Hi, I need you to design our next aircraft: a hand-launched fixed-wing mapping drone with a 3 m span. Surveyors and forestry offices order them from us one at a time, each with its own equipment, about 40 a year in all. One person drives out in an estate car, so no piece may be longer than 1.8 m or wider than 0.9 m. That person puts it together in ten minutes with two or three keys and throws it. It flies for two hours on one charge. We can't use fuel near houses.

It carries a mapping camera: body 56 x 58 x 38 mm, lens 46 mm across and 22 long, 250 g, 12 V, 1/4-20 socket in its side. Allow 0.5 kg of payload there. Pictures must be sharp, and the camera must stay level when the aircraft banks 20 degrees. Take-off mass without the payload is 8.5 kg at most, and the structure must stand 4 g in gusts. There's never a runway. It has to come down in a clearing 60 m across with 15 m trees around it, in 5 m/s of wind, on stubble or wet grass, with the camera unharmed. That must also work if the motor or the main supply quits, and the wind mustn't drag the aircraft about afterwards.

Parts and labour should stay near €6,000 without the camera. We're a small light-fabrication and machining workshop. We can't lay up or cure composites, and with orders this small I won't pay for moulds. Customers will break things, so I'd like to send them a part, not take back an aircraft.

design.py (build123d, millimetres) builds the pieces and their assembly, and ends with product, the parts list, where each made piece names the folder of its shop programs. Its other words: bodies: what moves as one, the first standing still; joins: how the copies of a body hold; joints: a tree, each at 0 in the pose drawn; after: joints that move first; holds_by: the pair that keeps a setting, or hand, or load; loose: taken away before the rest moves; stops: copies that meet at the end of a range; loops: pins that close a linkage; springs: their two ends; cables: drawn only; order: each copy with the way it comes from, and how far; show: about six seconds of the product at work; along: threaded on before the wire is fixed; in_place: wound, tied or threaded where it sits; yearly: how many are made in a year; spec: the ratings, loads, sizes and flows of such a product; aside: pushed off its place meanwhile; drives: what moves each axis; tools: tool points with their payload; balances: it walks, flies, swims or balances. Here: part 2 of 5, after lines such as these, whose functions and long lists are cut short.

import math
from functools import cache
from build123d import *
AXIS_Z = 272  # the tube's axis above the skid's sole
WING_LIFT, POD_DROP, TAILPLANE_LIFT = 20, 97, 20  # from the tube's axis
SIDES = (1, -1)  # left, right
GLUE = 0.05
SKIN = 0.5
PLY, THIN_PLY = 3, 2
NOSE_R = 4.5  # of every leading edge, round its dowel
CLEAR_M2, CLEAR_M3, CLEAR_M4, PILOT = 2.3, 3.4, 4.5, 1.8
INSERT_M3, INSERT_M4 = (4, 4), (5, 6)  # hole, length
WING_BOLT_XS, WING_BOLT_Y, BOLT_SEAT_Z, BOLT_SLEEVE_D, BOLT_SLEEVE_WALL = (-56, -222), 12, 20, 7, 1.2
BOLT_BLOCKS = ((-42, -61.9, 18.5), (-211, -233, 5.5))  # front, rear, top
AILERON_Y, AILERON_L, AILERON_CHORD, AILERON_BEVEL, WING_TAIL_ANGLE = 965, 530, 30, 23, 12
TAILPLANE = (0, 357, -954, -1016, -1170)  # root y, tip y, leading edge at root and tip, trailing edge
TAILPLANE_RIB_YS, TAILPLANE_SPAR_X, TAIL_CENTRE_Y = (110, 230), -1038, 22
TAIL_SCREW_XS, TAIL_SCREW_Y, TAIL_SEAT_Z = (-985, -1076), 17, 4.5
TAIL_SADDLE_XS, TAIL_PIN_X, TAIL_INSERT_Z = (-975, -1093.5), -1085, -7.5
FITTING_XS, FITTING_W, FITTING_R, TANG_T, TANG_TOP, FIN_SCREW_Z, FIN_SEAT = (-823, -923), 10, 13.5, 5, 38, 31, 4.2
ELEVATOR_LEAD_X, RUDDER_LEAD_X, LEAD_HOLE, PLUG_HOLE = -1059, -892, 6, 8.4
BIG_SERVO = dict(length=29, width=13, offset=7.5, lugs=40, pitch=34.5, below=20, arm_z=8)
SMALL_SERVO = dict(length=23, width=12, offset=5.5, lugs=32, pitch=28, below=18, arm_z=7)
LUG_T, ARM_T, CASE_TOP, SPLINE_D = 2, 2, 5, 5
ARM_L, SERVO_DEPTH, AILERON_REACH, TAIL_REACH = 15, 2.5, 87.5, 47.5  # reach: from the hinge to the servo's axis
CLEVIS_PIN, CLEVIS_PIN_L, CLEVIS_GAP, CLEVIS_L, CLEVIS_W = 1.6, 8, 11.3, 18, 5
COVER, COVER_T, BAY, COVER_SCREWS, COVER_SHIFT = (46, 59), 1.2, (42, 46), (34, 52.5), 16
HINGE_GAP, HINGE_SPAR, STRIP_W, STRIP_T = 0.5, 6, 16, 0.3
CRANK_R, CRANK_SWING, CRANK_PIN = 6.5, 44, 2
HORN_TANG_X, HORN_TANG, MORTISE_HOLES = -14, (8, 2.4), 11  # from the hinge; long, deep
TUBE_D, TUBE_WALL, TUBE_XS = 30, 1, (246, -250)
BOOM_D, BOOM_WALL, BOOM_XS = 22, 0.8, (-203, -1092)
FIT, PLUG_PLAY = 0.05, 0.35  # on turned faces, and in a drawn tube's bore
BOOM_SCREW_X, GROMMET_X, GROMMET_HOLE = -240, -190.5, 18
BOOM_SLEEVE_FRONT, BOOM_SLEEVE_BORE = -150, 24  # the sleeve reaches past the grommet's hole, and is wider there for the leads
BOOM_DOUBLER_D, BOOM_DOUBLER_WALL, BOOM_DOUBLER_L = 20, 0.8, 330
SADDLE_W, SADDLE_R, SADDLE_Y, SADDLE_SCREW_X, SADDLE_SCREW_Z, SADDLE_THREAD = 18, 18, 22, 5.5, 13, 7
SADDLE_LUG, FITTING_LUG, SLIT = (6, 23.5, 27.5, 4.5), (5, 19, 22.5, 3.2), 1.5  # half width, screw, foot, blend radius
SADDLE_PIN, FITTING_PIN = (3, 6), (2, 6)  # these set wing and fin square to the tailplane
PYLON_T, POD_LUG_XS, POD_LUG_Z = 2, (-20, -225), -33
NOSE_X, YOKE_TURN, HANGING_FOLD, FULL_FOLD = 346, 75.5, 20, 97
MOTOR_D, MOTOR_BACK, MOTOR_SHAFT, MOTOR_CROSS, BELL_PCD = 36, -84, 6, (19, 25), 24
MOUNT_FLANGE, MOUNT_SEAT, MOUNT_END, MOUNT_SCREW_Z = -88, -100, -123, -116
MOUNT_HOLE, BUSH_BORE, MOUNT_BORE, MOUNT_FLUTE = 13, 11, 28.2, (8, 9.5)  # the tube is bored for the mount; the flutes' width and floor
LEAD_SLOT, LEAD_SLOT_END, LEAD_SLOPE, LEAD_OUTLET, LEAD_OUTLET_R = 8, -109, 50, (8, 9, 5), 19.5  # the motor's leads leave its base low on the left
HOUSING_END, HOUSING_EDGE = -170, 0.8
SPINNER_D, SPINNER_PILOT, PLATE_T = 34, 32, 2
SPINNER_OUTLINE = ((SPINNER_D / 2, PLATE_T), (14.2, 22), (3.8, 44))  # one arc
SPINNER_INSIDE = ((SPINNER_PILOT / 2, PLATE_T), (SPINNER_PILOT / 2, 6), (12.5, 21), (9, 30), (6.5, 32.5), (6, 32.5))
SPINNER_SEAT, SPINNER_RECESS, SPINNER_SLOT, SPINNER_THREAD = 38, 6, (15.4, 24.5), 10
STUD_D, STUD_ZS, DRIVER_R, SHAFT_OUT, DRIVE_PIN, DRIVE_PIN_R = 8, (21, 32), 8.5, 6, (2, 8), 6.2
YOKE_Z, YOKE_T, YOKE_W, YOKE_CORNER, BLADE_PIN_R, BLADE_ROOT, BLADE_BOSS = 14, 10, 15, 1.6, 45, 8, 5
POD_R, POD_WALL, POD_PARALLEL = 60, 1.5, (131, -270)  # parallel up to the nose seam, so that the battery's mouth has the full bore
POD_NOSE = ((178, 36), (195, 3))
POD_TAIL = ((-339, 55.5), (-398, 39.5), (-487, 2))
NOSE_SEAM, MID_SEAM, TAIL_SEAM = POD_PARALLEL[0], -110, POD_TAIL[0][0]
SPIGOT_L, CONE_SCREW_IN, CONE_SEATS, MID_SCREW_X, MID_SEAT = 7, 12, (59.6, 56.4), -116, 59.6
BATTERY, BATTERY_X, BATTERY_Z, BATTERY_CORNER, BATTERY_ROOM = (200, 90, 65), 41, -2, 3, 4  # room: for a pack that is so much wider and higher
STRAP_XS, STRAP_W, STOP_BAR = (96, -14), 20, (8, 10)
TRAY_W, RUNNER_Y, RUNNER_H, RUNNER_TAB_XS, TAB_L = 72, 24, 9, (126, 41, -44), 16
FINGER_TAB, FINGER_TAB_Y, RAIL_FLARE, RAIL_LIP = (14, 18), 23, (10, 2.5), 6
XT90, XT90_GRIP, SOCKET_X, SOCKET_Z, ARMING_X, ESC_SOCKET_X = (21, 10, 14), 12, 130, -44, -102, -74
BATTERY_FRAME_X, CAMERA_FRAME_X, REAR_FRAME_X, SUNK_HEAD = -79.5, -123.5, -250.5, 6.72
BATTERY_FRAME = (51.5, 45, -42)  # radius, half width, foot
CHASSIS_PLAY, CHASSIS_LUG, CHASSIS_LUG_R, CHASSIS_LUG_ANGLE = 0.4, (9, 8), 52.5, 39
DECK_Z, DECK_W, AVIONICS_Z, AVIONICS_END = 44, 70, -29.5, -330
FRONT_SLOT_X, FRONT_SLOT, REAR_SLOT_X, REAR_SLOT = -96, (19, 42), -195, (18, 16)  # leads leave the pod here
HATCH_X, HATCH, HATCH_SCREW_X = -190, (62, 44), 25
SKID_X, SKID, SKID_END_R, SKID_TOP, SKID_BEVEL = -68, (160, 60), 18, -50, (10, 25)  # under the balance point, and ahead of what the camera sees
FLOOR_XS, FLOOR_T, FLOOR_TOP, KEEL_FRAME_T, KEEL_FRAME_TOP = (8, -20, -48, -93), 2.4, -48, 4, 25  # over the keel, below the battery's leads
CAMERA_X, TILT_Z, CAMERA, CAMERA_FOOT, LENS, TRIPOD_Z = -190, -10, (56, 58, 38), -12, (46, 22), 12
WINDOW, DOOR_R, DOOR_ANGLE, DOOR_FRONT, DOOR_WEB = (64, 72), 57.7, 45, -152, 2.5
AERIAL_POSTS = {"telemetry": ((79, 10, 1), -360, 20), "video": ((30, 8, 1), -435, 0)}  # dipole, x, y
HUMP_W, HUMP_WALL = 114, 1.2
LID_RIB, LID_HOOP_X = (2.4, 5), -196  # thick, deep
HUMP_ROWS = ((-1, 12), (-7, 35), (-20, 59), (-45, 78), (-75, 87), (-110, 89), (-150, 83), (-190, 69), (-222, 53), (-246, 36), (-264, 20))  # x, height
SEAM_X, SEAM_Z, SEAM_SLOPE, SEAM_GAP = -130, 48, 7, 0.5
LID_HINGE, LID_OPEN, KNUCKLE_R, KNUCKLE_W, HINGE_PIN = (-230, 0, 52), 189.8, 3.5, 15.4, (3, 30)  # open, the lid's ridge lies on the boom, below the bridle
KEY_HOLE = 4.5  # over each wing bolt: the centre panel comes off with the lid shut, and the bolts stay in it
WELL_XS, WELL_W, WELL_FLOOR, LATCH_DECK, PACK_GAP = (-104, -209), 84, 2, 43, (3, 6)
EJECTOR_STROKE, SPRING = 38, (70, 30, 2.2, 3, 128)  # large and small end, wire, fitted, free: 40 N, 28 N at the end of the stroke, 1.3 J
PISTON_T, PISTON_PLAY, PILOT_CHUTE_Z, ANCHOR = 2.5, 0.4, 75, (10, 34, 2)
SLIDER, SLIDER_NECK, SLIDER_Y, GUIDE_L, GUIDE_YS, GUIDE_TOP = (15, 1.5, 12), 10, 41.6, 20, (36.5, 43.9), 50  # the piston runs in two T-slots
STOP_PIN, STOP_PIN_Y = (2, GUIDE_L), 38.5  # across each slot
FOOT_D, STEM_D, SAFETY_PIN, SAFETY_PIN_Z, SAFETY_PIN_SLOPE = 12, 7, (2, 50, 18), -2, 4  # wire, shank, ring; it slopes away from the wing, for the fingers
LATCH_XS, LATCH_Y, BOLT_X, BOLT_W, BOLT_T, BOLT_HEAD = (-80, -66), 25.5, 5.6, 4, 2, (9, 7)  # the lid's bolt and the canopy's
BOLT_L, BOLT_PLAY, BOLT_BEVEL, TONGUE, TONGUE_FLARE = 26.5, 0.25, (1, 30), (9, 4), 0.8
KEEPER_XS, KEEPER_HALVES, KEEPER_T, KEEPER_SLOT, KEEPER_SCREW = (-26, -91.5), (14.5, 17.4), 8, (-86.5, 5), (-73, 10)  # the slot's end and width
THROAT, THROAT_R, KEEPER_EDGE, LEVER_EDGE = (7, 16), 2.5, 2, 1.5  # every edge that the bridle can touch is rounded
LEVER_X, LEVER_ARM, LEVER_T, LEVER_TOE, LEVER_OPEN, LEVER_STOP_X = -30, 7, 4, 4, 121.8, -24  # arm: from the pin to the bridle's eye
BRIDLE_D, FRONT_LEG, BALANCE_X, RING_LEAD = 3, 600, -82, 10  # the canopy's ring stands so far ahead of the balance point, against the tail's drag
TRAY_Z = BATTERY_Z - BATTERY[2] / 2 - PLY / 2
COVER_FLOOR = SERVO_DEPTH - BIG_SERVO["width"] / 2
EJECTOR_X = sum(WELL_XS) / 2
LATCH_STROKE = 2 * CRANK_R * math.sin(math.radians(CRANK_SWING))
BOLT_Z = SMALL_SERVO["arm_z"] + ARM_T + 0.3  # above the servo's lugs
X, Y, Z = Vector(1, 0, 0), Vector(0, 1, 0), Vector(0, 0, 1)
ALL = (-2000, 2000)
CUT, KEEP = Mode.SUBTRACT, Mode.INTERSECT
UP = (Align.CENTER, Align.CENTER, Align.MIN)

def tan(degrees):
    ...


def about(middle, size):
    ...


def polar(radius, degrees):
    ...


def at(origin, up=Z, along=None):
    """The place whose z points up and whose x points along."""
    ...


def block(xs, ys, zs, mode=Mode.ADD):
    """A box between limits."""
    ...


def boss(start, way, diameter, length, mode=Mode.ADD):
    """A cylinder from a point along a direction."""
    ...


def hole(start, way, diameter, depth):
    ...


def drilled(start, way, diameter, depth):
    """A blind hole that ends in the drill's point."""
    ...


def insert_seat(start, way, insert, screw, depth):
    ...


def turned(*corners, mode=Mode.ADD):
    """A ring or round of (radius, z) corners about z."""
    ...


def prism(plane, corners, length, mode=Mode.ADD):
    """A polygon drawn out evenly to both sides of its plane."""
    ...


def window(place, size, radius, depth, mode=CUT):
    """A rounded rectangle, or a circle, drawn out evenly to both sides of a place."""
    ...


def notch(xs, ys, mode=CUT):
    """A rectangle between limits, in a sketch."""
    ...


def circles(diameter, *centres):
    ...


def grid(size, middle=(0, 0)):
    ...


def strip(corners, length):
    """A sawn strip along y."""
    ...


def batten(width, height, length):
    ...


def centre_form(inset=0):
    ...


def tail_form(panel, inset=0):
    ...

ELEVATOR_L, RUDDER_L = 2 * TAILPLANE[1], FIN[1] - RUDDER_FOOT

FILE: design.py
def make_tail_saddle():
    """About the boom's axis; its top is shaped to the tailplane."""
    with BuildPart() as saddle:
        boss((TAIL_SADDLE_XS[0], 0, 0), -X, BOOM_D + 2.8, TAIL_SADDLE_XS[0] - TAIL_SADDLE_XS[1])
        for x in TAIL_SCREW_XS:
            prism(Plane.YZ.offset(x), [(10, -6), (TAIL_CENTRE_Y, 6), (TAIL_CENTRE_Y, TAILPLANE_LIFT),
                                       (-TAIL_CENTRE_Y, TAILPLANE_LIFT), (-TAIL_CENTRE_Y, 6), (-10, -6)], 9)
        for turn in (0, 180):
            add(tail_form(TAILPLANE).moved(Location((0, 0, TAILPLANE_LIFT), (turn, 0, 0))), mode=CUT)
        hole((BOOM_XS[1], 0, 0), X, BOOM_D + 0.2, 200)
        hole((BOOM_XS[1], 0, -7), -X, 5, 5)  # drain
        window(Pos(sum(TAIL_SCREW_XS) / 2, 0, BOOM_D / 2), (TAIL_SCREW_XS[0] - TAIL_SCREW_XS[1] - 9, 12), 3, 10)
        for x in TAIL_SCREW_XS:
            for side in SIDES:
                insert_seat((x, side * TAIL_SCREW_Y, TAILPLANE_LIFT + TAIL_INSERT_Z), -Z, INSERT_M3, CLEAR_M3, 6)
                hole((x, side * TAIL_SCREW_Y, TAILPLANE_LIFT + TAIL_INSERT_Z), Z, 4.4, 10)
        hole((TAIL_PIN_X, -20, 0), Y, 3.1, 40)
        hole((ELEVATOR_LEAD_X, 0, 0), Y, PLUG_HOLE, 20)
    return saddle.part


# ================================================================ Servo mounts and linkages

def lug_xs(servo):
    return about(-servo["offset"], servo["pitch"])


def make_servo_frame():
    with BuildPart() as frame:
        window(Pos(0, 0, SKIN + GLUE + 0.75), (COVER[0] + 2, COVER[1] + 2), 3, 1.5, Mode.ADD)
        for x, y in grid(COVER_SCREWS):
            boss((x, y, SKIN + GLUE), Z, 6, 4.8)
            hole((x, y, 0), Z, PILOT, 6)
        window(Pos(), BAY, 2, 20)
    return frame.part


def make_servo_cover():
    floor = COVER_FLOOR
    lugs_y = COVER_SHIFT - BIG_SERVO["arm_z"] - ARM_T / 2 - LUG_T
    with BuildPart() as cover:
        with BuildSketch():
            RectangleRounded(*COVER, 3)
        extrude(amount=-COVER_T)
        with BuildSketch(Plane.XY.offset(-COVER_T)):
            RectangleRounded(BAY[0] + 2, BAY[1] + 1.6, 2)
        extrude(amount=floor)
        chamfer(cover.edges().group_by(Axis.Z)[0], 1)
        block(about(0, BAY[0] - 1), about(0, BAY[1] - 1), (floor, 0), CUT)
        for side in SIDES:
            block((side * (BIG_SERVO["length"] / 2 + 0.2), side * (BAY[0] - 1) / 2), (lugs_y - 7, lugs_y), (floor, SERVO_DEPTH + 3))
            hole((side * BIG_SERVO["pitch"] / 2, lugs_y, SERVO_DEPTH), -Y, PILOT, 7)
        window(Pos(0, COVER_SHIFT, floor), (34, ARM_T + 1.6), 1.5, 6)
        for x, y in grid(COVER_SCREWS):
            hole((x, y, 0), -Z, 2.4, COVER_T)
    return cover.part


def make_horn():
    foot = (-STRIP_W / 2 - 1, -STRIP_W / 2 - 15)
    with BuildPart() as horn:
        window(Pos(sum(foot) / 2, 0, -0.6), (foot[0] - foot[1], 14), 2, 1.2, Mode.ADD)
        with BuildSketch(Plane.XZ):
            Polygon((foot[0], -1), (foot[1], -1), (-1.5, -ARM_L - 2.6), (2.2, -ARM_L + 2), align=None)
            with Locations((0, -ARM_L)):
                Circle(3)
                Circle(CLEVIS_PIN / 2 + 0.08, mode=CUT)
            notch(about(HORN_TANG_X, HORN_TANG[0]), (-1.1, HORN_TANG[1]), Mode.ADD)
        extrude(amount=ARM_T / 2, both=True)
    return horn.part


def hinge_strip(length):
    return batten(STRIP_W, STRIP_T, length - 2)  # aramid tape


def make_aileron_hinge():
    return hinge_strip(AILERON_L)


def make_elevator_hinge():
    return hinge_strip(ELEVATOR_L)


def make_rudder_hinge():
    return hinge_strip(RUDDER_L)


# ================================================================ Tubes and pylon

MOUNT_SCREW_WAYS = [Vector(0, *polar(1, 45 + 90 * k)) for k in range(4)]


def make_main_tube():
    front, rear = TUBE_XS
    with BuildPart() as piece:
        boss((rear, 0, 0), X, TUBE_D, front - rear)
        hole((rear, 0, 0), X, TUBE_D - 2 * TUBE_WALL, front - rear)
        hole((front, 0, 0), -X, MOUNT_BORE, MOUNT_SEAT - MOUNT_END + 1)
        hole((GROMMET_X, 0, 0), -Z, GROMMET_HOLE, TUBE_D)
        for x in WING_BOLT_XS:
            hole((x, 0, 0), Z, SADDLE_PIN[0] + FIT, TUBE_D)
        hole((BOOM_SCREW_X, -TUBE_D, 0), Y, 3.2, 2 * TUBE_D)
        for way in MOUNT_SCREW_WAYS:
            hole((NOSE_X + MOUNT_SCREW_Z, 0, 0), way, 3.2, TUBE_D)
    return piece.part


def make_tail_boom():
    front, rear = BOOM_XS
    with BuildPart() as piece:
        boss((rear, 0, 0), X, BOOM_D, front - rear)
        hole((rear, 0, 0), X, BOOM_D - 2 * BOOM_WALL, front - rear)
        hole((BOOM_SCREW_X, -BOOM_D, 0), Y, CLEAR_M3, 2 * BOOM_D)
        hole((TAIL_PIN_X, -BOOM_D, 0), Y, 3.1, 2 * BOOM_D)
        hole((RUDDER_LEAD_X, 0, 0), Z, LEAD_HOLE, BOOM_D)
        hole((ELEVATOR_LEAD_X, 0, 0), Y, LEAD_HOLE, BOOM_D)
        for x in FITTING_XS:
            hole((x, 0, 0), Y, FITTING_PIN[0] + FIT, BOOM_D)
    return piece.part


def make_boom_doubler():
    """A second tube, bonded in the boom's root, where the tail's weight bends it most in a landing."""
    front = BOOM_XS[0]
    with BuildPart() as doubler_tube:
        boss((front, 0, 0), -X, BOOM_DOUBLER_D, BOOM_DOUBLER_L)
        hole((front, 0, 0), -X, BOOM_DOUBLER_D - 2 * BOOM_DOUBLER_WALL, BOOM_DOUBLER_L)
        hole((BOOM_SCREW_X, -BOOM_D, 0), Y, CLEAR_M3, 2 * BOOM_D)
    return doubler_tube.part


SLEEVE_NECK_R, SLEEVE_NECK_L, BOOM_SEAT_L = (TUBE_D - 2 * TUBE_WALL - PLUG_PLAY) / 2, BOOM_SLEEVE_FRONT - TUBE_XS[1], BOOM_XS[0] - TUBE_XS[1]
BOOM_SLEEVE_OUTSIDE = [(SLEEVE_NECK_R - 0.7, SLEEVE_NECK_L), (SLEEVE_NECK_R, SLEEVE_NECK_L - 0.7), (SLEEVE_NECK_R, 0), (TUBE_D / 2, 0),
                       (TUBE_D / 2, -5)]
BOOM_SLEEVE_INSIDE = [(BOOM_SLEEVE_BORE / 2 + 0.5, SLEEVE_NECK_L), (BOOM_SLEEVE_BORE / 2, SLEEVE_NECK_L - 0.5), (BOOM_SLEEVE_BORE / 2, BOOM_SEAT_L + 1),
                      (BOOM_D / 2 + GLUE, BOOM_SEAT_L), (BOOM_D / 2 + GLUE, -5)]


def make_boom_sleeve():
    """Along z from the main tube's end; its x points down. Its neck backs the tube at the grommet's hole."""
    with BuildPart() as sleeve:
        turned(*BOOM_SLEEVE_OUTSIDE, *BOOM_SLEEVE_INSIDE[::-1])
        hole((0, -TUBE_D, BOOM_SCREW_X - TUBE_XS[1]), Y, 3, 2 * TUBE_D)
        hole((0, 0, GROMMET_X - TUBE_XS[1]), X, GROMMET_HOLE, TUBE_D)
    return sleeve.part


def clamp_outline(radius, lug, head, flanks=()):
    """A ring with a pinch lug below and a head above, blended where they meet."""
    half, screw, foot, blend = lug
    with BuildSketch(Plane.YZ) as outline:
        Circle(radius)
        notch((-half, half), (0, -foot), Mode.ADD)
        notch(*head, Mode.ADD)
        if flanks:
            Polygon(*flanks, align=None)
        fillet([v for v in outline.vertices() if abs(math.hypot(v.X, v.Y) - radius) < 0.01 and 0.01 < abs(v.X) <= half + 0.01], blend)
        fillet([v for v in outline.vertices() if abs(v.Y + foot) < 0.01 or abs(v.Y - max(head[1])) < 0.01], 1)
    return outline.sketch


def pinch(bore, width, lug):
    """Bore, slit and pinch screw of a clamp."""
    half, screw, foot, blend = lug
    hole((-width / 2, 0, 0), X, bore, width)
    with Locations(*(at(side * X * (width / 2 - 0.5), side * X) for side in SIDES)):
        Cone(bore / 2, bore / 2 + 0.5, 0.5, align=UP, mode=CUT)
    block(ALL, about(0, SLIT), (0, -foot), CUT)
    hole((0, 0, -screw), -Y, CLEAR_M3, half)
    hole((0, 0, -screw), Y, 3, half)


def saddle_outline():
    shoulder = Vector(SADDLE_Y, SADDLE_SCREW_Z - 5)
    tangent = polar(SADDLE_R, math.degrees(math.atan2(shoulder.Y, shoulder.X) - math.acos(SADDLE_R / shoulder.length)))
    flanks = [tangent, (shoulder.X, shoulder.Y), (-shoulder.X, shoulder.Y), (-tangent[0], tangent[1])]
    return clamp_outline(SADDLE_R, SADDLE_LUG, ((-SADDLE_Y, SADDLE_Y), (shoulder.Y, WING_LIFT)), flanks)


def fitting_outline():
    return clamp_outline(FITTING_R, FITTING_LUG, (about(0, TANG_T), (0, TANG_TOP)))


def make_wing_saddle():
    with BuildPart() as saddle:
        extrude(saddle_outline(), SADDLE_W / 2, both=True)
        pinch(TUBE_D + FIT, SADDLE_W, SADDLE_LUG)
        hole((0, 0, 0), Z, SADDLE_PIN[0] + FIT, WING_LIFT)
        for side in SIDES:
            hole((0, side * WING_BOLT_Y, WING_LIFT), -Z, 4, WING_LIFT - 4)
            for x in (SADDLE_SCREW_X, -SADDLE_SCREW_X):
                drilled((x, side * SADDLE_Y, SADDLE_SCREW_Z), -side * Y, 3, SADDLE_THREAD)
                drilled((x, side * SADDLE_Y, SADDLE_SCREW_Z), -side * Y, 2.5, SADDLE_THREAD + 2)
    return saddle.part


def make_fin_fitting():
    with BuildPart() as fitting:
        extrude(fitting_outline(), FITTING_W / 2, both=True)
        pinch(BOOM_D + FIT, FITTING_W, FITTING_LUG)
        hole((0, 0, 0), Y, FITTING_PIN[0] + FIT, 2 * FITTING_R)
        hole((0, -TANG_T / 2, FIN_SCREW_Z), Y, 3, TANG_T)
    return fitting.part


def make_pylon_plate():
    top, foot = WING_LIFT - 0.5, -POD_DROP + math.sqrt(POD_R**2 - SADDLE_Y**2) + 0.2
    with BuildPart() as plate:
        with BuildSketch(Plane.XZ) as outline:
            Polygon((0, foot), (WING_BOLT_XS[0] + 22, top), (WING_BOLT_XS[1] - 14, top), (POD_LUG_XS[1] - 22, foot), align=None)
            fillet(outline.vertices(), 4)
            for x in (-98, -142, -186):
                with Locations((x, -11)):
                    RectangleRounded(36, 34, 8, mode=CUT)
            circles(5, *((x, -SADDLE_LUG[1]) for x in WING_BOLT_XS))  # for the pinch screws' key
            with Locations((EJECTOR_X, top)):  # for the ejector's safety pin
                SlotOverall(2 * (top - WING_LIFT - SAFETY_PIN_Z + SADDLE_Y * tan(SAFETY_PIN_SLOPE)) + 4, 4, rotation=90, mode=CUT)
            circles(3.2, *((x + side * SADDLE_SCREW_X, SADDLE_SCREW_Z) for x in WING_BOLT_XS for side in SIDES))
            circles(CLEAR_M4, *((x, POD_LUG_Z) for x in POD_LUG_XS))
        extrude(amount=PYLON_T / 2, both=True)
    return plate.part


# ================================================================ Motor mount and propeller hub

MOTOR_SCREW_XYS = [polar(MOTOR_CROSS[k % 2] / 2, 45 + 90 * k) for k in range(4)]  # the 19 x 25 M3 cross of stock outrunners; the leads leave along x
BELL_SCREW_XYS = [polar(BELL_PCD / 2, 90 * k) for k in range(4)]
MOUNT_SCREW_XYS = [Vector(*polar(1, 90 * k)) for k in range(4)]
MOUNT_R = (MOUNT_BORE - FIT) / 2
MOUNT_OUTSIDE = [(MOUNT_R - 0.7, MOUNT_END), (MOUNT_R, MOUNT_END + 0.7), (MOUNT_R, MOUNT_SEAT), (TUBE_D / 2, MOUNT_SEAT), (TUBE_D / 2, MOUNT_FLANGE),
                 (MOTOR_D / 2, MOUNT_FLANGE), (MOTOR_D / 2, MOTOR_BACK)]
FLUTE_ANGLES = (135, 315)


def lead_slot(floor):
    """The way of the motor's leads, from the side of its base into the mount's bore."""
    with BuildSketch(Plane.YZ.offset(floor)) as outline:
        SlotCenterPoint((0, MOTOR_BACK), (0, LEAD_SLOT_END + LEAD_SLOT / 2), LEAD_SLOT)
    extrude(outline.sketch, MOTOR_D, mode=CUT)


def make_motor_mount():
    """A flanged plug in the end of the tube. The 19 pair of screws runs through it; the heads of the 25 pair lie in flutes behind the flange."""
    width, floor = MOUNT_FLUTE
    with BuildPart() as mount:
        turned((MOUNT_HOLE / 2, MOUNT_END), *MOUNT_OUTSIDE, (MOUNT_HOLE / 2, MOTOR_BACK))
        with BuildSketch(Plane.XY.offset(MOUNT_END)):
            for angle in FLUTE_ANGLES:
                SlotCenterPoint(polar(MOTOR_D / 2, angle), polar(floor + width / 2, angle), width)
        extrude(amount=MOUNT_FLANGE - MOUNT_END, mode=CUT)
        lead_slot(LEAD_SLOT / 2)
        for x, y in MOTOR_SCREW_XYS:
            hole((x, y, MOTOR_BACK), -Z, CLEAR_M3, MOTOR_BACK - MOUNT_END)
        for way in MOUNT_SCREW_XYS:
            hole((0, 0, MOUNT_SCREW_Z), way, 3, MOTOR_D)
    return mount.part


def make_motor_housing():
    """A fairing behind the mount's flange, notched for the motor's leads. The motor's can turns bare in the propeller's wash."""
    neck, front = TUBE_D / 2 + 2 * GLUE, MOUNT_FLANGE - 0.3
    with BuildPart() as housing:
        turned((neck, front), (MOTOR_D / 2, front), (neck + HOUSING_EDGE, HOUSING_END), (neck, HOUSING_END))
        block((0, MOTOR_D), about(0, LEAD_SLOT), (front, MOUNT_SEAT), CUT)
        for x, y in MOTOR_SCREW_XYS[1::2]:
            hole((x, y, front), -Z, 6.4, 4)
        for way in MOUNT_SCREW_XYS:
            hole((0, 0, MOUNT_SCREW_Z), way, 6.4, MOTOR_D)
    return housing.part


PILOT_R = (SPINNER_PILOT - FIT) / 2
DRIVER_OUTSIDE = [(STUD_D / 2 - 0.8, STUD_ZS[1]), (STUD_D / 2, STUD_ZS[1] - 0.8), (STUD_D / 2, YOKE_Z), (DRIVER_R - 0.4, YOKE_Z),
                  (DRIVER_R, YOKE_Z - 0.4), (DRIVER_R, 2 * PLATE_T), (PILOT_R - 0.4, 2 * PLATE_T), (PILOT_R, 2 * PLATE_T - 0.4),
                  (PILOT_R, PLATE_T), (SPINNER_D / 2, PLATE_T), (SPINNER_D / 2, 0)]


def make_propeller_driver():
    """Centred on the motor's shaft and bolted to its bell."""
    with BuildPart() as driver:
        turned((0, STUD_ZS[1]), *DRIVER_OUTSIDE, (0, 0))
        drilled((0, 0, 0), Z, MOTOR_SHAFT + FIT, SHAFT_OUT + 1)
        drilled((0, 0, STUD_ZS[1]), -Z, 3, SPINNER_THREAD)
        drilled((0, 0, STUD_ZS[1]), -Z, 2.5, SPINNER_THREAD + 2)
        for x, y in BELL_SCREW_XYS:
            hole((x, y, 0), Z, 3.2, 2 * PLATE_T)
        drilled((DRIVE_PIN_R, 0, YOKE_Z), -Z, DRIVE_PIN[0] + FIT, DRIVE_PIN[1] / 2)
    return driver.part


def yoke_outline():
    with BuildSketch() as outline:
        RectangleRounded(2 * (BLADE_PIN_R + BLADE_BOSS), YOKE_W, 1)
        for side in SIDES:
            with Locations((side * (BLADE_PIN_R + BLADE_BOSS), 0)):
                RectangleRounded(4 * BLADE_BOSS, BLADE_ROOT + 0.1, YOKE_CORNER, mode=CUT)
    return outline.sketch


def make_yoke():
    with BuildPart() as yoke:
        extrude(yoke_outline(), YOKE_T)
        hole((0, 0, 0), Z, STUD_D + 0.1, YOKE_T)
        hole((DRIVE_PIN_R, 0, 0), Z, DRIVE_PIN[0] + 0.1, YOKE_T)
        for side in SIDES:
            hole((side * BLADE_PIN_R, -YOKE_W / 2, YOKE_T / 2), Y, 3.1, YOKE_W)
    return yoke.part


def make_spinner():
    tip = SPINNER_OUTLINE[-1][1]
    with BuildPart() as spinner:
        with BuildSketch(Plane.XZ):
            with BuildLine():
                ThreePointArc(*SPINNER_OUTLINE)
                Polyline(SPINNER_OUTLINE[-1], (0, tip), (0, SPINNER_INSIDE[-1][1]), *SPINNER_INSIDE[::-1], SPINNER_OUTLINE[0])
            make_face()
        revolve(axis=Axis.Z)
        hole((0, 0, 0), Z, CLEAR_M3, tip)
        hole((0, 0, SPINNER_SEAT), Z, SPINNER_RECESS, tip)
        block(ALL, about(0, SPINNER_SLOT[0]), (0, SPINNER_SLOT[1]), CUT)
    return spinner.part


# ================================================================ Hump and parachute gear

SEAM = Location((SEAM_X, 0, SEAM_Z), (0, -SEAM_SLOPE, 0))
LATCH_SIDES = (-1, 1)  # the lid's servo is on the right, the canopy's on the left
LATCHES = [Location((x + BOLT_X, side * LATCH_Y, LATCH_DECK + LUG_T), (0, 0, 180)) for x, side in zip(LATCH_XS, LATCH_SIDES)]
SEAT_Z = BOLT_Z - 0.3  # the keeper lies here, above the servo's lugs
KEEPER = Pos(0, 0, LATCH_DECK + LUG_T + SEAT_Z)
EYE_X, GROOVE = LEVER_X - LEVER_ARM, (BOLT_W + 2 * BOLT_PLAY, BOLT_T + 2 * BOLT_PLAY)
KEEPER_SCREW_XYS = [(KEEPER_SCREW[0], side * KEEPER_SCREW[1]) for side in SIDES]
KEEPER_BOLT_XYS = [(WING_BOLT_XS[0], side * WING_BOLT_Y) for side in SIDES]
LEVER = KEEPER * Pos(LEVER_X, 0, KEEPER_T / 2)
LID_BOLT = Vector(LATCH_XS[0], 0, LATCH_DECK + LUG_T + BOLT_Z)  # its underside, in the tongue
PISTON_Z = WELL_FLOOR + SPRING[3]
STOP_PIN_Z = PISTON_Z + PISTON_T + EJECTOR_STROKE + STOP_PIN[0] / 2
RING = Vector(BALANCE_X + RING_LEAD, 0, LEVER.position.Z + math.sqrt(FRONT_LEG**2 - (BALANCE_X + RING_LEAD - EYE_X) ** 2))
REAR_LEG = round((RING - Vector(WING_BOLT_XS[1], 0, BOLT_SEAT_Z + ANCHOR[2])).length)
TOE_GAP = 0.1  # under the release bolt


@cache
def hump_form(inset=0):
    rows = [HUMP_ROWS[0], *HUMP_ROWS, HUMP_ROWS[-1]]
    with BuildPart() as form:
        for before, (x, height), after in zip(rows, rows[1:], rows[2:]):
            steep = math.hypot(1, (after[1] - before[1]) / (after[0] - before[0]))
            end = (x == HUMP_ROWS[-1][0]) - (x == HUMP_ROWS[0][0])
            with BuildSketch(Plane.YZ.offset(x + end * inset)):
                Ellipse(HUMP_W / 2 - inset, height - inset * (0.3 if end else steep))
        loft()
    return form.part


def lid_room(gap):
    """What lies above the seam and ahead of the lid's hinge."""
    with BuildPart() as room:
        with Locations(SEAM):
            block((-200, 200), (-90, 90), (gap, 90))
        block((LID_HINGE[0] + gap, -400), ALL, ALL, CUT)
    return room.part


def inside_hump(xs, ys, zs):
    """A block trimmed so that it ends within the hump's wall."""
    with BuildPart() as piece:
        block(xs, ys, zs)
        add(hump_form(HUMP_WALL / 2), mode=KEEP)
    return piece.part


def hinge_lugs():
    """Two lugs that carry the lid's pin, each on a web that stands on the rear deck."""
    x, y, z = LID_HINGE
    for side in SIDES:
        ys = (side * (KNUCKLE_W / 2 + 0.3), side * HINGE_PIN[1] / 2)
        boss((x, ys[0], z), side * Y, 2 * KNUCKLE_R, abs(ys[1] - ys[0]))
        prism(Plane.XZ.offset(-sum(ys) / 2), [(x, z), (x - KNUCKLE_R + 0.1, z), (x - 6, z - 10), (x, z - 10)], abs(ys[1] - ys[0]))
        block((x, x - 6), about(sum(ys) / 2, 3), (BOLT_SEAT_Z, z - 10))
    hole((x, -HINGE_PIN[1] / 2, z), Y, HINGE_PIN[0] + 0.1, HINGE_PIN[1])


def latch_seat(side):
    """On the hump's deck, about a servo's axis: its opening, and the buttress that stops the bolt when it is drawn."""
    stop, top = LATCH_STROKE / 2 + BOLT_HEAD[1] / 2, BOLT_Z + BOLT_T
    buttress = strip([(-side * y, z) for y, z in ((stop, -LUG_T), (stop, top), (stop + 2.5, top), (stop + 7, -LUG_T))], BOLT_HEAD[0] / 2)
    add(buttress.moved(Location((BOLT_X + BOLT_HEAD[0] / 4, 0, 0), (0, 0, 90))))
    for x in lug_xs(SMALL_SERVO):
        boss((x, 0, -LUG_T), -Z, 5, 5.5)
        hole((x, 0, -LUG_T), -Z, PILOT, 5.5)
    block(about(-SMALL_SERVO["offset"], SMALL_SERVO["length"] + 0.5), about(0, SMALL_SERVO["width"] + 0.5), (-LUG_T, -10), CUT)


SAFETY_WAY = Vector(0, *polar(1, -SAFETY_PIN_SLOPE))


def safety_pin_hole(play):
    hole(Z * SAFETY_PIN_Z - SAFETY_WAY * FOOT_D, SAFETY_WAY, SAFETY_PIN[0] + play, 2 * FOOT_D)


def ejector_guides():
    """About the well's middle: the ring that seats the spring, a T-slot in each side wall, and the foot that takes the safety pin and stands on the tube."""
    inner, outer = GUIDE_YS
    boss((0, 0, WELL_FLOOR), Z, SPRING[0] + 4, SPRING[3] - 0.5)
    hole((0, 0, WELL_FLOOR), Z, SPRING[0] + 1, SPRING[3])
    boss((0, 0, WELL_FLOOR), -Z, FOOT_D, WELL_FLOOR + WING_LIFT - TUBE_D / 2 + 1)
    hole((FOOT_D, 0, -WING_LIFT), -X, TUBE_D + 2 * GLUE, 2 * FOOT_D)
    hole((0, 0, WELL_FLOOR), -Z, STEM_D + 2 * PISTON_PLAY, WING_LIFT)
    safety_pin_hole(0.2)
    for side in SIDES:
        corners = [(inner, SKIN + GLUE), (outer, SKIN + GLUE), (outer, GUIDE_TOP - 6), (outer - 3.5, GUIDE_TOP), (inner, GUIDE_TOP)]
        add(strip([(side * y, z) for y, z in corners], GUIDE_L).moved(Rot(0, 0, 90)))
        zs = (PISTON_Z - PISTON_PLAY, GUIDE_TOP)
        block(about(0, SLIDER[0] + 2 * PISTON_PLAY), about(side * SLIDER_Y, SLIDER[1] + 2 * PISTON_PLAY), zs, CUT)
        block(about(0, SLIDER_NECK + 2 * PISTON_PLAY), (side * inner, side * SLIDER_Y), zs, CUT)
        hole((-GUIDE_L / 2, side * STOP_PIN_Y, STOP_PIN_Z), X, STOP_PIN[0] + 0.1, GUIDE_L)


def make_hump():
    (front, rear), seat = WELL_XS, KEEPER.position.Z
    with BuildPart() as hump:
        add(hump_form())
        add(hump_form(HUMP_WALL), mode=CUT)
        add(inside_hump((0, front), ALL, (LATCH_DECK - 2, LATCH_DECK)))
        add(inside_hump((rear + HUMP_WALL, LID_HINGE[0] - 6), ALL, (BOLT_SEAT_Z - 1.5, BOLT_SEAT_Z)))
        for side in SIDES:  # webs that take the canopy's pull off the deck
            add(inside_hump((0, front), about(side * WING_BOLT_Y, 2.4), (BOLT_SEAT_Z, LATCH_DECK)))
        add(inside_hump((0, LEVER_STOP_X), about(0, 2 * LEVER_T), (LATCH_DECK, 100)))  # stops the open release lever
        add(lid_room(0), mode=CUT)
        add(centre_form(), mode=CUT)
        block(ALL, ALL, (SKIN, -200), CUT)
        block((20, -40), ALL, (2 * NOSE_R, -200), CUT)
        # the parachute's well, bonded to the lower skin
        prism(Plane.XZ, [(front, SKIN + GLUE), (front, LATCH_DECK), (front - 12, LATCH_DECK), (rear, BOLT_SEAT_Z), (rear, SKIN + GLUE)], WELL_W)
        block((front - HUMP_WALL, rear + HUMP_WALL), about(0, WELL_W - 2 * HUMP_WALL), (WELL_FLOOR, LATCH_DECK), CUT)
        with Locations((EJECTOR_X, 0, 0)):
            ejector_guides()
        # the keeper's plinth; the release lever rests on the floor of its slot
        block((WING_BOLT_XS[0], KEEPER_XS[1]), about(0, 2 * KEEPER_HALVES[1]), (LATCH_DECK, seat))
        block((WING_BOLT_XS[0], KEEPER_SLOT[0]), about(0, KEEPER_SLOT[1]), (LID_BOLT.Z - TOE_GAP - LEVER_TOE, seat), CUT)
        for x, y in KEEPER_SCREW_XYS:
            hole((x, y, seat), -Z, PILOT, 9)
        # a rod of 2, pushed in on the left side, draws the lid's bolt by hand
        block(about(LID_BOLT.X, 6), (KEEPER_HALVES[1] + 0.3, WELL_W / 2 - 4), (LATCH_DECK, LID_BOLT.Z + BOLT_T + 1.6))
        hole(LID_BOLT + Z * BOLT_T / 2, Y, 2.5, HUMP_W)
        hinge_lugs()
        for x, (block_front, block_rear, top) in zip(WING_BOLT_XS, BOLT_BLOCKS):
            for side in SIDES:
                boss((x, side * WING_BOLT_Y, top), Z, BOLT_SLEEVE_D + 3.6, (seat if x > front else BOLT_SEAT_Z) - top)
        for latch, side in zip(LATCHES, LATCH_SIDES):
            with Locations(latch):
                latch_seat(side)
        for x in WING_BOLT_XS:
            for side in SIDES:
                hole((x, side * WING_BOLT_Y, 0), Z, BOLT_SLEEVE_D + 0.5, seat if x > front else BOLT_SEAT_Z)
        window(Pos(WING_BOLT_XS[1], 0, BOLT_SEAT_Z), (ANCHOR[0] + 4, 10), 3, 6)  # for the bridle's eye
    return hump.part


def lid_ribs(play=0):
    """A rib along the lid's ridge, on which it lands when open, a hoop across it, and the spine that carries its knuckle."""
    (thick, deep), (x, y, z) = (size + play for size in LID_RIB), LID_HINGE
    with BuildPart() as ribs:
        block((LID_HOOP_X, WING_BOLT_XS[0]), about(0, thick), ALL)
        block(about(LID_HOOP_X, thick), ALL, ALL)
        add(hump_form(HUMP_WALL + deep), mode=CUT)
        add(lid_room(SEAM_GAP + 2), mode=KEEP)
        prism(Plane.XZ, [(x + 9, z - KNUCKLE_R - play), (x + 35, z + 9 - play), (x + 35, 99), (x + 9, 99)], KNUCKLE_W + play)
        add(hump_form(HUMP_WALL / 2), mode=KEEP)
    return ribs.part

def make_parachute_lid():
    x, y, z = LID_HINGE
    floor, roof, half, shoulder = LID_BOLT.Z - 0.3, LID_BOLT.Z + BOLT_T + 0.8, TONGUE[1] / 2, KEEPER.position.Z + KEEPER_T
    with BuildPart() as ramp:  # from the ridge to the tongue, so that nothing catches on it
        prism(Plane.XZ, [(LID_BOLT.X, shoulder + 1), (LID_BOLT.X - TONGUE[0] / 2, shoulder + 1), (WELL_XS[0] - 2, 86), (LID_BOLT.X, 86)], LID_RIB[0])
    with BuildPart() as lid:
        add(hump_form())
        add(hump_form(HUMP_WALL), mode=CUT)
        add(lid_room(SEAM_GAP), mode=KEEP)
        # the tongue's shoulder stops the lid on the keeper, and its hole flares toward the bolt
        block(about(LID_BOLT.X, TONGUE[0]), about(0, TONGUE[1]), (floor - 3.3, shoulder))
        add(inside_hump(about(LID_BOLT.X, TONGUE[0]), about(0, KEEPER_SLOT[1] + 2 * KEEPER_EDGE + 3), (shoulder, 100)))
        prism(Plane.YZ.offset(LID_BOLT.X), [(-half, floor - TONGUE_FLARE), (1.5 - half, floor), (half, floor), (half, roof), (1.5 - half, roof),
                                            (-half, roof + TONGUE_FLARE)], BOLT_W + 1, CUT)
        hole(LID_BOLT + Vector(0, KEEPER_HALVES[1], BOLT_T / 2), Y, 2.5, HUMP_W)
        block((x, x + KNUCKLE_R + 0.4), about(0, HINGE_PIN[1] + 0.8), ALL, CUT)
        add(lid_ribs())
        block((x, x + 5), about(0, KNUCKLE_W), (z, 0), CUT)
        boss((x, -KNUCKLE_W / 2, z), Y, 2 * KNUCKLE_R, KNUCKLE_W)
        prism(Plane.XZ, [(x, z + KNUCKLE_R), (x + 15, z + KNUCKLE_R), (x + 9, z - KNUCKLE_R), (x, z - KNUCKLE_R)], KNUCKLE_W)
        add(ramp)
        hole((x, -KNUCKLE_W / 2, z), Y, HINGE_PIN[0] + 0.3, KNUCKLE_W)
        for bolt_x in WING_BOLT_XS:
            for side in SIDES:
                hole((bolt_x, side * WING_BOLT_Y, BOLT_SEAT_Z), Z, KEY_HOLE, 100)
    return lid.part


def make_ejector_piston():
    """About the well's middle: a flat plate with a slider at each side. The spring nests under it, round a spigot; the safety pin passes through its stem."""
    size = (WELL_XS[0] - WELL_XS[1] - 2 * HUMP_WALL - 1.2, WELL_W - 2 * HUMP_WALL - 1.2)
    plate, tip = (PISTON_Z, PISTON_Z + PISTON_T), TUBE_D / 2 - WING_LIFT + 0.3
    with BuildPart() as piston:
        window(Pos(0, 0, sum(plate) / 2), size, 8, PISTON_T, Mode.ADD)
        boss((0, 0, WELL_FLOOR), Z, SPRING[1] - 2 * SPRING[2] - 1, SPRING[3])
        boss((0, 0, tip), Z, STEM_D, WELL_FLOOR - tip)
        chamfer(piston.faces().sort_by(Axis.Z)[0].edges(), 0.6)
        safety_pin_hole(0.3)
        for side in SIDES:
            block(about(0, GUIDE_L + 1.2), (side * (GUIDE_YS[0] - 0.6), side * WELL_W), plate, CUT)
            block(about(0, SLIDER_NECK), (0, side * SLIDER_Y), plate)
            block(about(0, SLIDER[0]), about(side * SLIDER_Y, SLIDER[1]), (PISTON_Z, PISTON_Z + SLIDER[2]))
    return piston.part


def latch_bolt_blank():
    with BuildPart() as bolt:
        with BuildSketch() as outline:
            RectangleRounded(*BOLT_HEAD, 1)
            notch(about(0, BOLT_W), (0, BOLT_L), Mode.ADD)
            chamfer(outline.vertices().group_by(Axis.Y)[-1], 1)
            SlotOverall(CRANK_PIN + 2.6, CRANK_PIN + 0.2, mode=CUT)
        extrude(amount=BOLT_T)
    return bolt.part


def make_latch_bolt():
    """About its slot, in which the servo's crank runs. It is drawn back 1.5 past the tongue or the lever, and its bevel pulls these down."""
    rise, angle = BOLT_BEVEL
    with BuildPart() as bolt:
        add(latch_bolt_blank())
        prism(Plane.YZ, [(BOLT_L - rise / tan(angle), 0), (BOLT_L, 0), (BOLT_L, rise)], BOLT_W, CUT)
    return bolt.part


def lever_outline():
    half, bolt = KEEPER_T / 2 - 0.5, LATCH_XS[1] - LEVER_X
    toe, toe_xs, knee = BOLT_Z - SEAT_Z - TOE_GAP - KEEPER_T / 2, (bolt + BOLT_W, bolt - BOLT_W / 2 - 2.5), -LEVER_ARM - THROAT[0] / 2
    with BuildSketch(Plane.XZ) as outline:
        Polygon((0, half), (knee, half), *((x, toe) for x in toe_xs), *((x, toe - LEVER_TOE) for x in toe_xs[::-1]), (knee, -half), (0, -half), align=None)
        fillet([v for v in outline.vertices() if toe_xs[1] + 1 < v.X < 0], 5)
        fillet(outline.vertices().group_by(Axis.X)[0], LEVER_EDGE + 0.3)
        Circle(half)
    return outline.sketch


def make_release_lever():
    """About its pin. The bridle's eye hangs beside the pin, so that the toe, under the bolt, takes a fifth of the pull."""
    with BuildPart() as lever:
        extrude(lever_outline(), LEVER_T / 2, both=True)
        fillet(lever.faces().filter_by(Axis.Y).edges(), LEVER_EDGE)
        hole((0, -LEVER_T / 2, 0), Y, HINGE_PIN[0] + 0.1, LEVER_T)
    return lever.part


def make_bridle_anchor():
    """Bonded to the hump, under the rear wing bolts. The sleeved eye of the bridle's rear leg lies round its waist."""
    with BuildPart() as anchor:
        with BuildSketch():
            SlotOverall(ANCHOR[1], ANCHOR[0], rotation=90)
            circles(8, *((side * (ANCHOR[0] / 2 + 2.5), 0) for side in SIDES))
            circles(CLEAR_M4, *((0, side * WING_BOLT_Y) for side in SIDES))
        extrude(amount=ANCHOR[2])
    return anchor.part


def keeper_blank():
    (front, rear), (nose, half) = KEEPER_XS, KEEPER_HALVES
    left = [(front, nose), (WING_BOLT_XS[0] + 6, half), (rear, half)]
    with BuildSketch() as outline:
        Polygon(*left, *((x, -y) for x, y in left[::-1]), align=None)
        fillet(outline.vertices(), 3)
    return outline.sketch


def keeper_outline():
    """A fork: one slot for tongue and lever, which widens to a throat round the bridle's eye."""
    end, width = KEEPER_SLOT
    with BuildSketch() as outline:
        add(keeper_blank())
        SlotCenterPoint((0, 0), (end + width / 2, 0), width, mode=CUT)
        notch(about(EYE_X, THROAT[0]), about(0, THROAT[1]))
        fillet([v for v in outline.vertices() if v.X > WING_BOLT_XS[0] and abs(v.Y) < THROAT[1] / 2 + 0.1], THROAT_R)
    return outline.sketch


def make_latch_keeper():
    """Guides both bolts and carries the release lever. The front wing bolts pass through it, and lead the canopy's pull to the saddle: 350 N at cruise, 800 N at top speed."""
    with BuildPart() as keeper:
        extrude(keeper_outline(), KEEPER_T)
        fillet(keeper.faces().sort_by(Axis.Z)[-1].edges(), KEEPER_EDGE)
        for x in LATCH_XS:
            block(about(x, GROOVE[0]), ALL, (0, GROOVE[1]), CUT)
        for places, diameter in ((KEEPER_BOLT_XYS, CLEAR_M4), (KEEPER_SCREW_XYS, 2.4)):
            for x, y in places:
                hole((x, y, 0), Z, diameter, KEEPER_T)
        hole((LEVER_X, -20, KEEPER_T / 2), Y, HINGE_PIN[0] + FIT, 40)
    return keeper.part


# ================================================================ Pod

POD_BORE = POD_R - POD_WALL
MID_SCREW_WAYS = MOUNT_SCREW_WAYS
RAIL_Z = TRAY_Z - PLY / 2 - RUNNER_H
CONE_SCREW_XS = (NOSE_SEAM - CONE_SCREW_IN, TAIL_SEAM + CONE_SCREW_IN)
CONE_SPIGOT_RS = [radius - POD_WALL - 0.2 for radius in (POD_R, POD_TAIL[0][1])]
BATTERY_FRONT = BATTERY_X + BATTERY[0] / 2
CHASSIS_LUG_YZS = [(side * y, z) for y, z in [polar(CHASSIS_LUG_R, CHASSIS_LUG_ANGLE)] for side in SIDES]


def pod_side(inset):
    """The pod's outline as tangent arcs; with inset, the arcs that are concentric to them."""
    with BuildLine() as side:
        Line(*((x, POD_R - inset) for x in POD_PARALLEL))
        for x, ends, way in zip(POD_PARALLEL, (POD_NOSE, POD_TAIL), (1, -1)):
            start, heading = Vector(x, POD_R), way * X
            for end in ends:
                arc = TangentArc(start, end, tangent=heading, mode=Mode.PRIVATE)
                points = [arc @ t + (arc % t).cross(Z) * way * inset for t in (0, 0.5, 1)]
                ThreePointArc(*points)
                start, heading = end, arc % 1
            Line(points[-1], (points[-1].X, 0))
    return side.edges()


@cache
def pod_form(inset=0):
    edges = pod_side(inset)
    with BuildPart() as form:
        with BuildSketch():
            with BuildLine():
                add(edges)
                Line(*(Vector(v) for v in edges.vertices().group_by(Axis.Y)[0]))
            make_face()
        revolve(axis=Axis.X)
    return form.part


def pod_wall(xs, outer=0, inner=POD_WALL):
    with BuildPart() as wall:
        add(pod_form(outer))
        add(pod_form(inner), mode=CUT)
        block(xs, (-99, 99), (-99, 99), KEEP)
    return wall.part


def inside_pod(xs, ys, zs, bore=0):
    """A block trimmed so that it ends within the pod's wall."""
    with BuildPart() as piece:
        block(xs, ys, zs)
        add(pod_form(POD_WALL / 2), mode=KEEP)
        if bore:
            hole((min(xs), 0, 0), X, 2 * bore, abs(xs[1] - xs[0]))
    return piece.part


def ring(xs, outside, inside):
    with BuildPart() as piece:
        boss((min(xs), 0, 0), X, 2 * outside, abs(xs[1] - xs[0]))
        hole((min(xs), 0, 0), X, 2 * inside, abs(xs[1] - xs[0]))
    return piece.part


def cone_spigot(number):
    """The spigot of the nose cone (0) or the tail cone (1), with its two screwed tabs."""
    seam, aft = (NOSE_SEAM, TAIL_SEAM)[number], -SIDES[number]  # aft is the way to the shell that it closes
    screw_x, outside = CONE_SCREW_XS[number], CONE_SPIGOT_RS[number]
    with BuildPart() as spigot:
        for side in SIDES:
            block((seam, screw_x + aft * 5), (side * (outside - 6.3), side * POD_R), about(0, 12))
        boss((seam, 0, 0), aft * X, 2 * outside, 30, KEEP)
        add(ring((seam, seam + aft * SPIGOT_L), outside, outside - POD_WALL))
        add(inside_pod((seam, seam - aft * 4), ALL, ALL, outside - POD_WALL))
        for side in SIDES:
            insert_seat((screw_x, side * outside, 0), -side * Y, INSERT_M3, CLEAR_M3, 8)
    return spigot.part


def cone_screw_pads(number):
    x = CONE_SCREW_XS[number]
    for side in SIDES:
        add(inside_pod(about(x, 10), (side * (CONE_SPIGOT_RS[number] + 0.05), side * POD_R), about(0, 10)))
        hole((x, side * 50, 0), side * Y, CLEAR_M3, 20)
        hole((x, side * CONE_SEATS[number], 0), side * Y, 6.4, 5)


def pylon_lugs(x):
    z = POD_LUG_Z + POD_DROP
    for side in SIDES:
        with BuildPart() as lug:
            prism(Plane.XZ.offset(-side * (SADDLE_Y - 5)), [(x + 22, 50), (x + 6, z + 6), (x - 6, z + 6), (x - 22, 50)], 10)
            hole((x - 30, 0, 0), X, 2 * POD_R - POD_WALL, 60)
        add(lug.part)
        insert_seat((x, side * SADDLE_Y, z), -side * Y, INSERT_M4, CLEAR_M4, 10)


def make_nose_cone():
    with BuildPart() as cone:
        add(cone_spigot(0))
        window(at((NOSE_SEAM, 0, BATTERY_Z + BATTERY_ROOM / 2), X, Y), [size + BATTERY_ROOM + 0.5 for size in BATTERY[1:]], BATTERY_CORNER, 40)
        add(pod_wall((NOSE_SEAM, 300)))
        # a bar presses the battery into its pads, and holds it when the canopy opens
        add(inside_pod((BATTERY_FRONT, BATTERY_FRONT + STOP_BAR[0]), ALL, about(0, STOP_BAR[1])))
    return cone.part


def make_tail_cone():
    with BuildPart() as cone:
        add(pod_wall((TAIL_SEAM, -600)))
        add(cone_spigot(1))
        for x in (-365, -385):  # air leaves underneath
            window(Pos(x, 0, -45), (8, 24), 3.5, 30)
        for size, x, y in AERIAL_POSTS.values():
            add(inside_pod((x, x - 2), about(y, size[1] + 2), ALL))
    return cone.part


def battery_frame_outline(play=0):
    radius, half, foot = BATTERY_FRAME
    with BuildSketch() as outline:
        Circle(radius + play)
        notch(about(0, 2 * (half + play)), (foot - play, POD_R), KEEP)
    return outline.sketch


def make_front_shell():
    stop_x, rail_x, roof = BATTERY_FRAME_X + 1.5 * PLY, NOSE_SEAM - SPIGOT_L - 0.5, BATTERY_Z + BATTERY[2] / 2 + BATTERY_ROOM + 1.3
    spigot, lip_y = POD_BORE - 0.15, RUNNER_Y + PLY / 2 + 0.3
    with BuildPart() as keel_frame:  # carries the keel's rear half; the battery frame goes in through it
        add(inside_pod((MID_SEAM, MID_SEAM + KEEL_FRAME_T), ALL, (KEEL_FRAME_TOP, -POD_R)))
        extrude(Plane.YZ.offset(MID_SEAM) * battery_frame_outline(play=0.7), KEEL_FRAME_T, mode=CUT)
    with BuildPart() as shell:
        add(pod_wall((NOSE_SEAM, MID_SEAM)))
        add(ring((MID_SEAM + 4, MID_SEAM), POD_BORE + 0.5, spigot - POD_WALL))
        add(ring((MID_SEAM, MID_SEAM - 11), spigot, spigot - POD_WALL))
        for way in MID_SCREW_WAYS:
            boss(X * MID_SCREW_X + way * 52.2, way, 8.5, spigot - 52.7)
            insert_seat(X * MID_SCREW_X + way * spigot, -way, INSERT_M3, CLEAR_M3, 8)
        # battery rails, end stop and socket seats
        for side in SIDES:
            add(inside_pod((stop_x, rail_x), (side * (RUNNER_Y - 1.5), side * (lip_y + 1.4)), (RAIL_Z, -POD_R)))
            add(inside_pod((rail_x - RAIL_FLARE[0], rail_x), (side * (RUNNER_Y - 4), side * (lip_y + 1.4 + RAIL_FLARE[1])), (RAIL_Z, -POD_R)))
            lip = [(stop_x, lip_y), (rail_x - RAIL_FLARE[0], lip_y), (rail_x, lip_y + RAIL_FLARE[1])]
            prism(Plane.XY.offset(RAIL_Z + RAIL_LIP / 2), [(x, side * y) for x, y in lip + [(x, y + 1.4) for x, y in lip[::-1]]], RAIL_LIP)
            add(inside_pod((stop_x, rail_x), about(side * RUNNER_Y, 1.4), (roof, POD_R)))
        add(ring((stop_x, BATTERY_FRAME_X + PLY / 2 + GLUE), POD_BORE + 0.5, 47.5))
        block((stop_x, BATTERY_FRAME_X), about(0, 36), (40, POD_BORE - 3), CUT)
        add(inside_pod((stop_x, BATTERY_FRAME_X - PLY / 2), ALL, (BATTERY_FRAME[2] - GLUE, -POD_R)))  # the battery frame stands on this
        block((stop_x, BATTERY_FRAME_X - PLY / 2), about(0, 36), (-40, FLOOR_TOP), CUT)
        add(keel_frame)
        add(inside_pod((rail_x, SOCKET_X - XT90[2]), about(0, XT90[0] + 4), (SOCKET_Z, -POD_R)))
        block((SOCKET_X, SOCKET_X - XT90[2]), about(0, XT90[0] + 0.2), about(SOCKET_Z, XT90[1] + 0.2), CUT)
        add(inside_pod(about(ARMING_X, XT90[1] + 4), (POD_R - 12, POD_R), about(0, XT90[0] + 4)))
        block(about(ARMING_X, XT90[1] + 0.2), (40, 70), about(0, XT90[0] + 0.2), CUT)
        add(inside_pod(about(ESC_SOCKET_X, XT90[1] + 4), about(0, XT90[0] + 4), (POD_R - XT90[2] / 2, POD_R)))
        block(about(ESC_SOCKET_X, XT90[1] + 0.2), about(0, XT90[0] + 0.2), (40, 70), CUT)
        window(Pos(FRONT_SLOT_X, 0, POD_R), FRONT_SLOT, 4, 16)
        window(Pos(-45, 0, POD_R), (30, 12), 5, 8)  # air enters between the pylon plates
        add(inside_pod(about(POD_LUG_XS[0], 3), ALL, (roof, POD_R)))  # web under the lugs, for the landing
        for x in FLOOR_XS:  # these lead the keel's push into the battery's rails and the shell's sides
            add(inside_pod(about(x, FLOOR_T), ALL, (FLOOR_TOP, -POD_R)))
        pylon_lugs(POD_LUG_XS[0])
        cone_screw_pads(0)
    return shell.part


HATCH_PLACE = at((HATCH_X, POD_R, 0), Y, X)


def chassis_lugs(play=0):
    """The two lugs that the chassis is screwed to, seen along the pod."""
    with BuildSketch() as outline:
        for y, z in CHASSIS_LUG_YZS:
            SlotCenterPoint((1.1 * y, 1.1 * z), (y, z), CHASSIS_LUG[0] + 2 * play)
    return outline.sketch


def make_rear_shell():
    ledge, lug_x, tray = REAR_FRAME_X - PLY / 2 - CHASSIS_PLAY, CAMERA_FRAME_X - PLY / 2, AVIONICS_Z - PLY / 2 - 0.2
    with BuildPart() as lugs:
        extrude(Plane.YZ.offset(lug_x) * chassis_lugs(), -CHASSIS_LUG[1])
        add(pod_form(POD_WALL / 2), mode=KEEP)
    with BuildPart() as lip:
        add(ring(about(HATCH_X, 100), POD_BORE + 0.5, POD_BORE - 1.2))
        window(HATCH_PLACE, (HATCH[0] + 6, HATCH[1] + 6), 9, 40, KEEP)
        for x in about(HATCH_X, 2 * HATCH_SCREW_X):
            boss((x, 51.5, 0), Y, 9, POD_BORE - 51.5)
    with BuildPart() as recess:
        add(ring(about(HATCH_X, 100), POD_R + 1, POD_BORE))
        window(HATCH_PLACE, (HATCH[0] + 0.5, HATCH[1] + 0.5), 6.2, 40, KEEP)
    with BuildPart() as shell:
        add(pod_wall((MID_SEAM, TAIL_SEAM)))
        add(inside_pod((ledge, ledge - 2), ALL, (AVIONICS_Z + 4, POD_R), POD_BORE - 3))
        # lead-in, lugs and rails of the chassis
        with Locations(at((MID_SEAM, 0, 0), -X)):
            Cone(POD_BORE + 0.6, POD_BORE, 1.5, align=UP, mode=CUT)
        add(lugs)
        for side, (y, z) in zip(SIDES, CHASSIS_LUG_YZS):
            insert_seat((lug_x, y, z), -X, INSERT_M3, CLEAR_M3, CHASSIS_LUG[1])
            add(inside_pod((ledge - 2, AVIONICS_END + 4), (side * 42, side * POD_R), (tray, tray - 2)))
        add(lip)
        add(recess, mode=CUT)
        window(HATCH_PLACE, (2 * HATCH_SCREW_X - 10, HATCH[1] - 6), 4, 30)
        for x in about(HATCH_X, 2 * HATCH_SCREW_X):
            insert_seat((x, POD_BORE, 0), -Y, INSERT_M3, CLEAR_M3, 8)
        for way in MID_SCREW_WAYS:
            hole(X * MID_SCREW_X + way * 50, way, CLEAR_M3, 20)
            hole(X * MID_SCREW_X + way * MID_SEAT, way, 6.4, 5)
        window(Pos(CAMERA_X, 0, -POD_R), WINDOW, 8, 50)
        window(Pos(REAR_SLOT_X, 0, POD_R), REAR_SLOT, 4, 16)
        pylon_lugs(POD_LUG_XS[1])
        cone_screw_pads(1)
    return shell.part


def make_hatch():
    with BuildPart() as hatch:
        add(ring(about(HATCH_X, 100), POD_R, POD_BORE))
        window(HATCH_PLACE, HATCH, 6, 40, KEEP)
        for x in about(HATCH_X, 2 * HATCH_SCREW_X):
            hole((x, 50, 0), Y, CLEAR_M3, 20)
            hole((x, MID_SEAT, 0), Y, 6.4, 5)
    return hatch.part


SOLE_Z = POD_DROP - AXIS_Z


def skid_outline():
    """Two arcs between round ends."""
    reach, half = SKID[0] / 2 - SKID_END_R, SKID[1] / 2
    flank = (reach**2 + half**2 - SKID_END_R**2) / 2 / (half - SKID_END_R)
    with BuildSketch() as outline:
        for side, mode in zip(SIDES, (Mode.ADD, KEEP)):
            with Locations((SKID_X, side * (flank - half))):
                Circle(flank, mode=mode)
        fillet(outline.vertices(), SKID_END_R)
    return outline.sketch
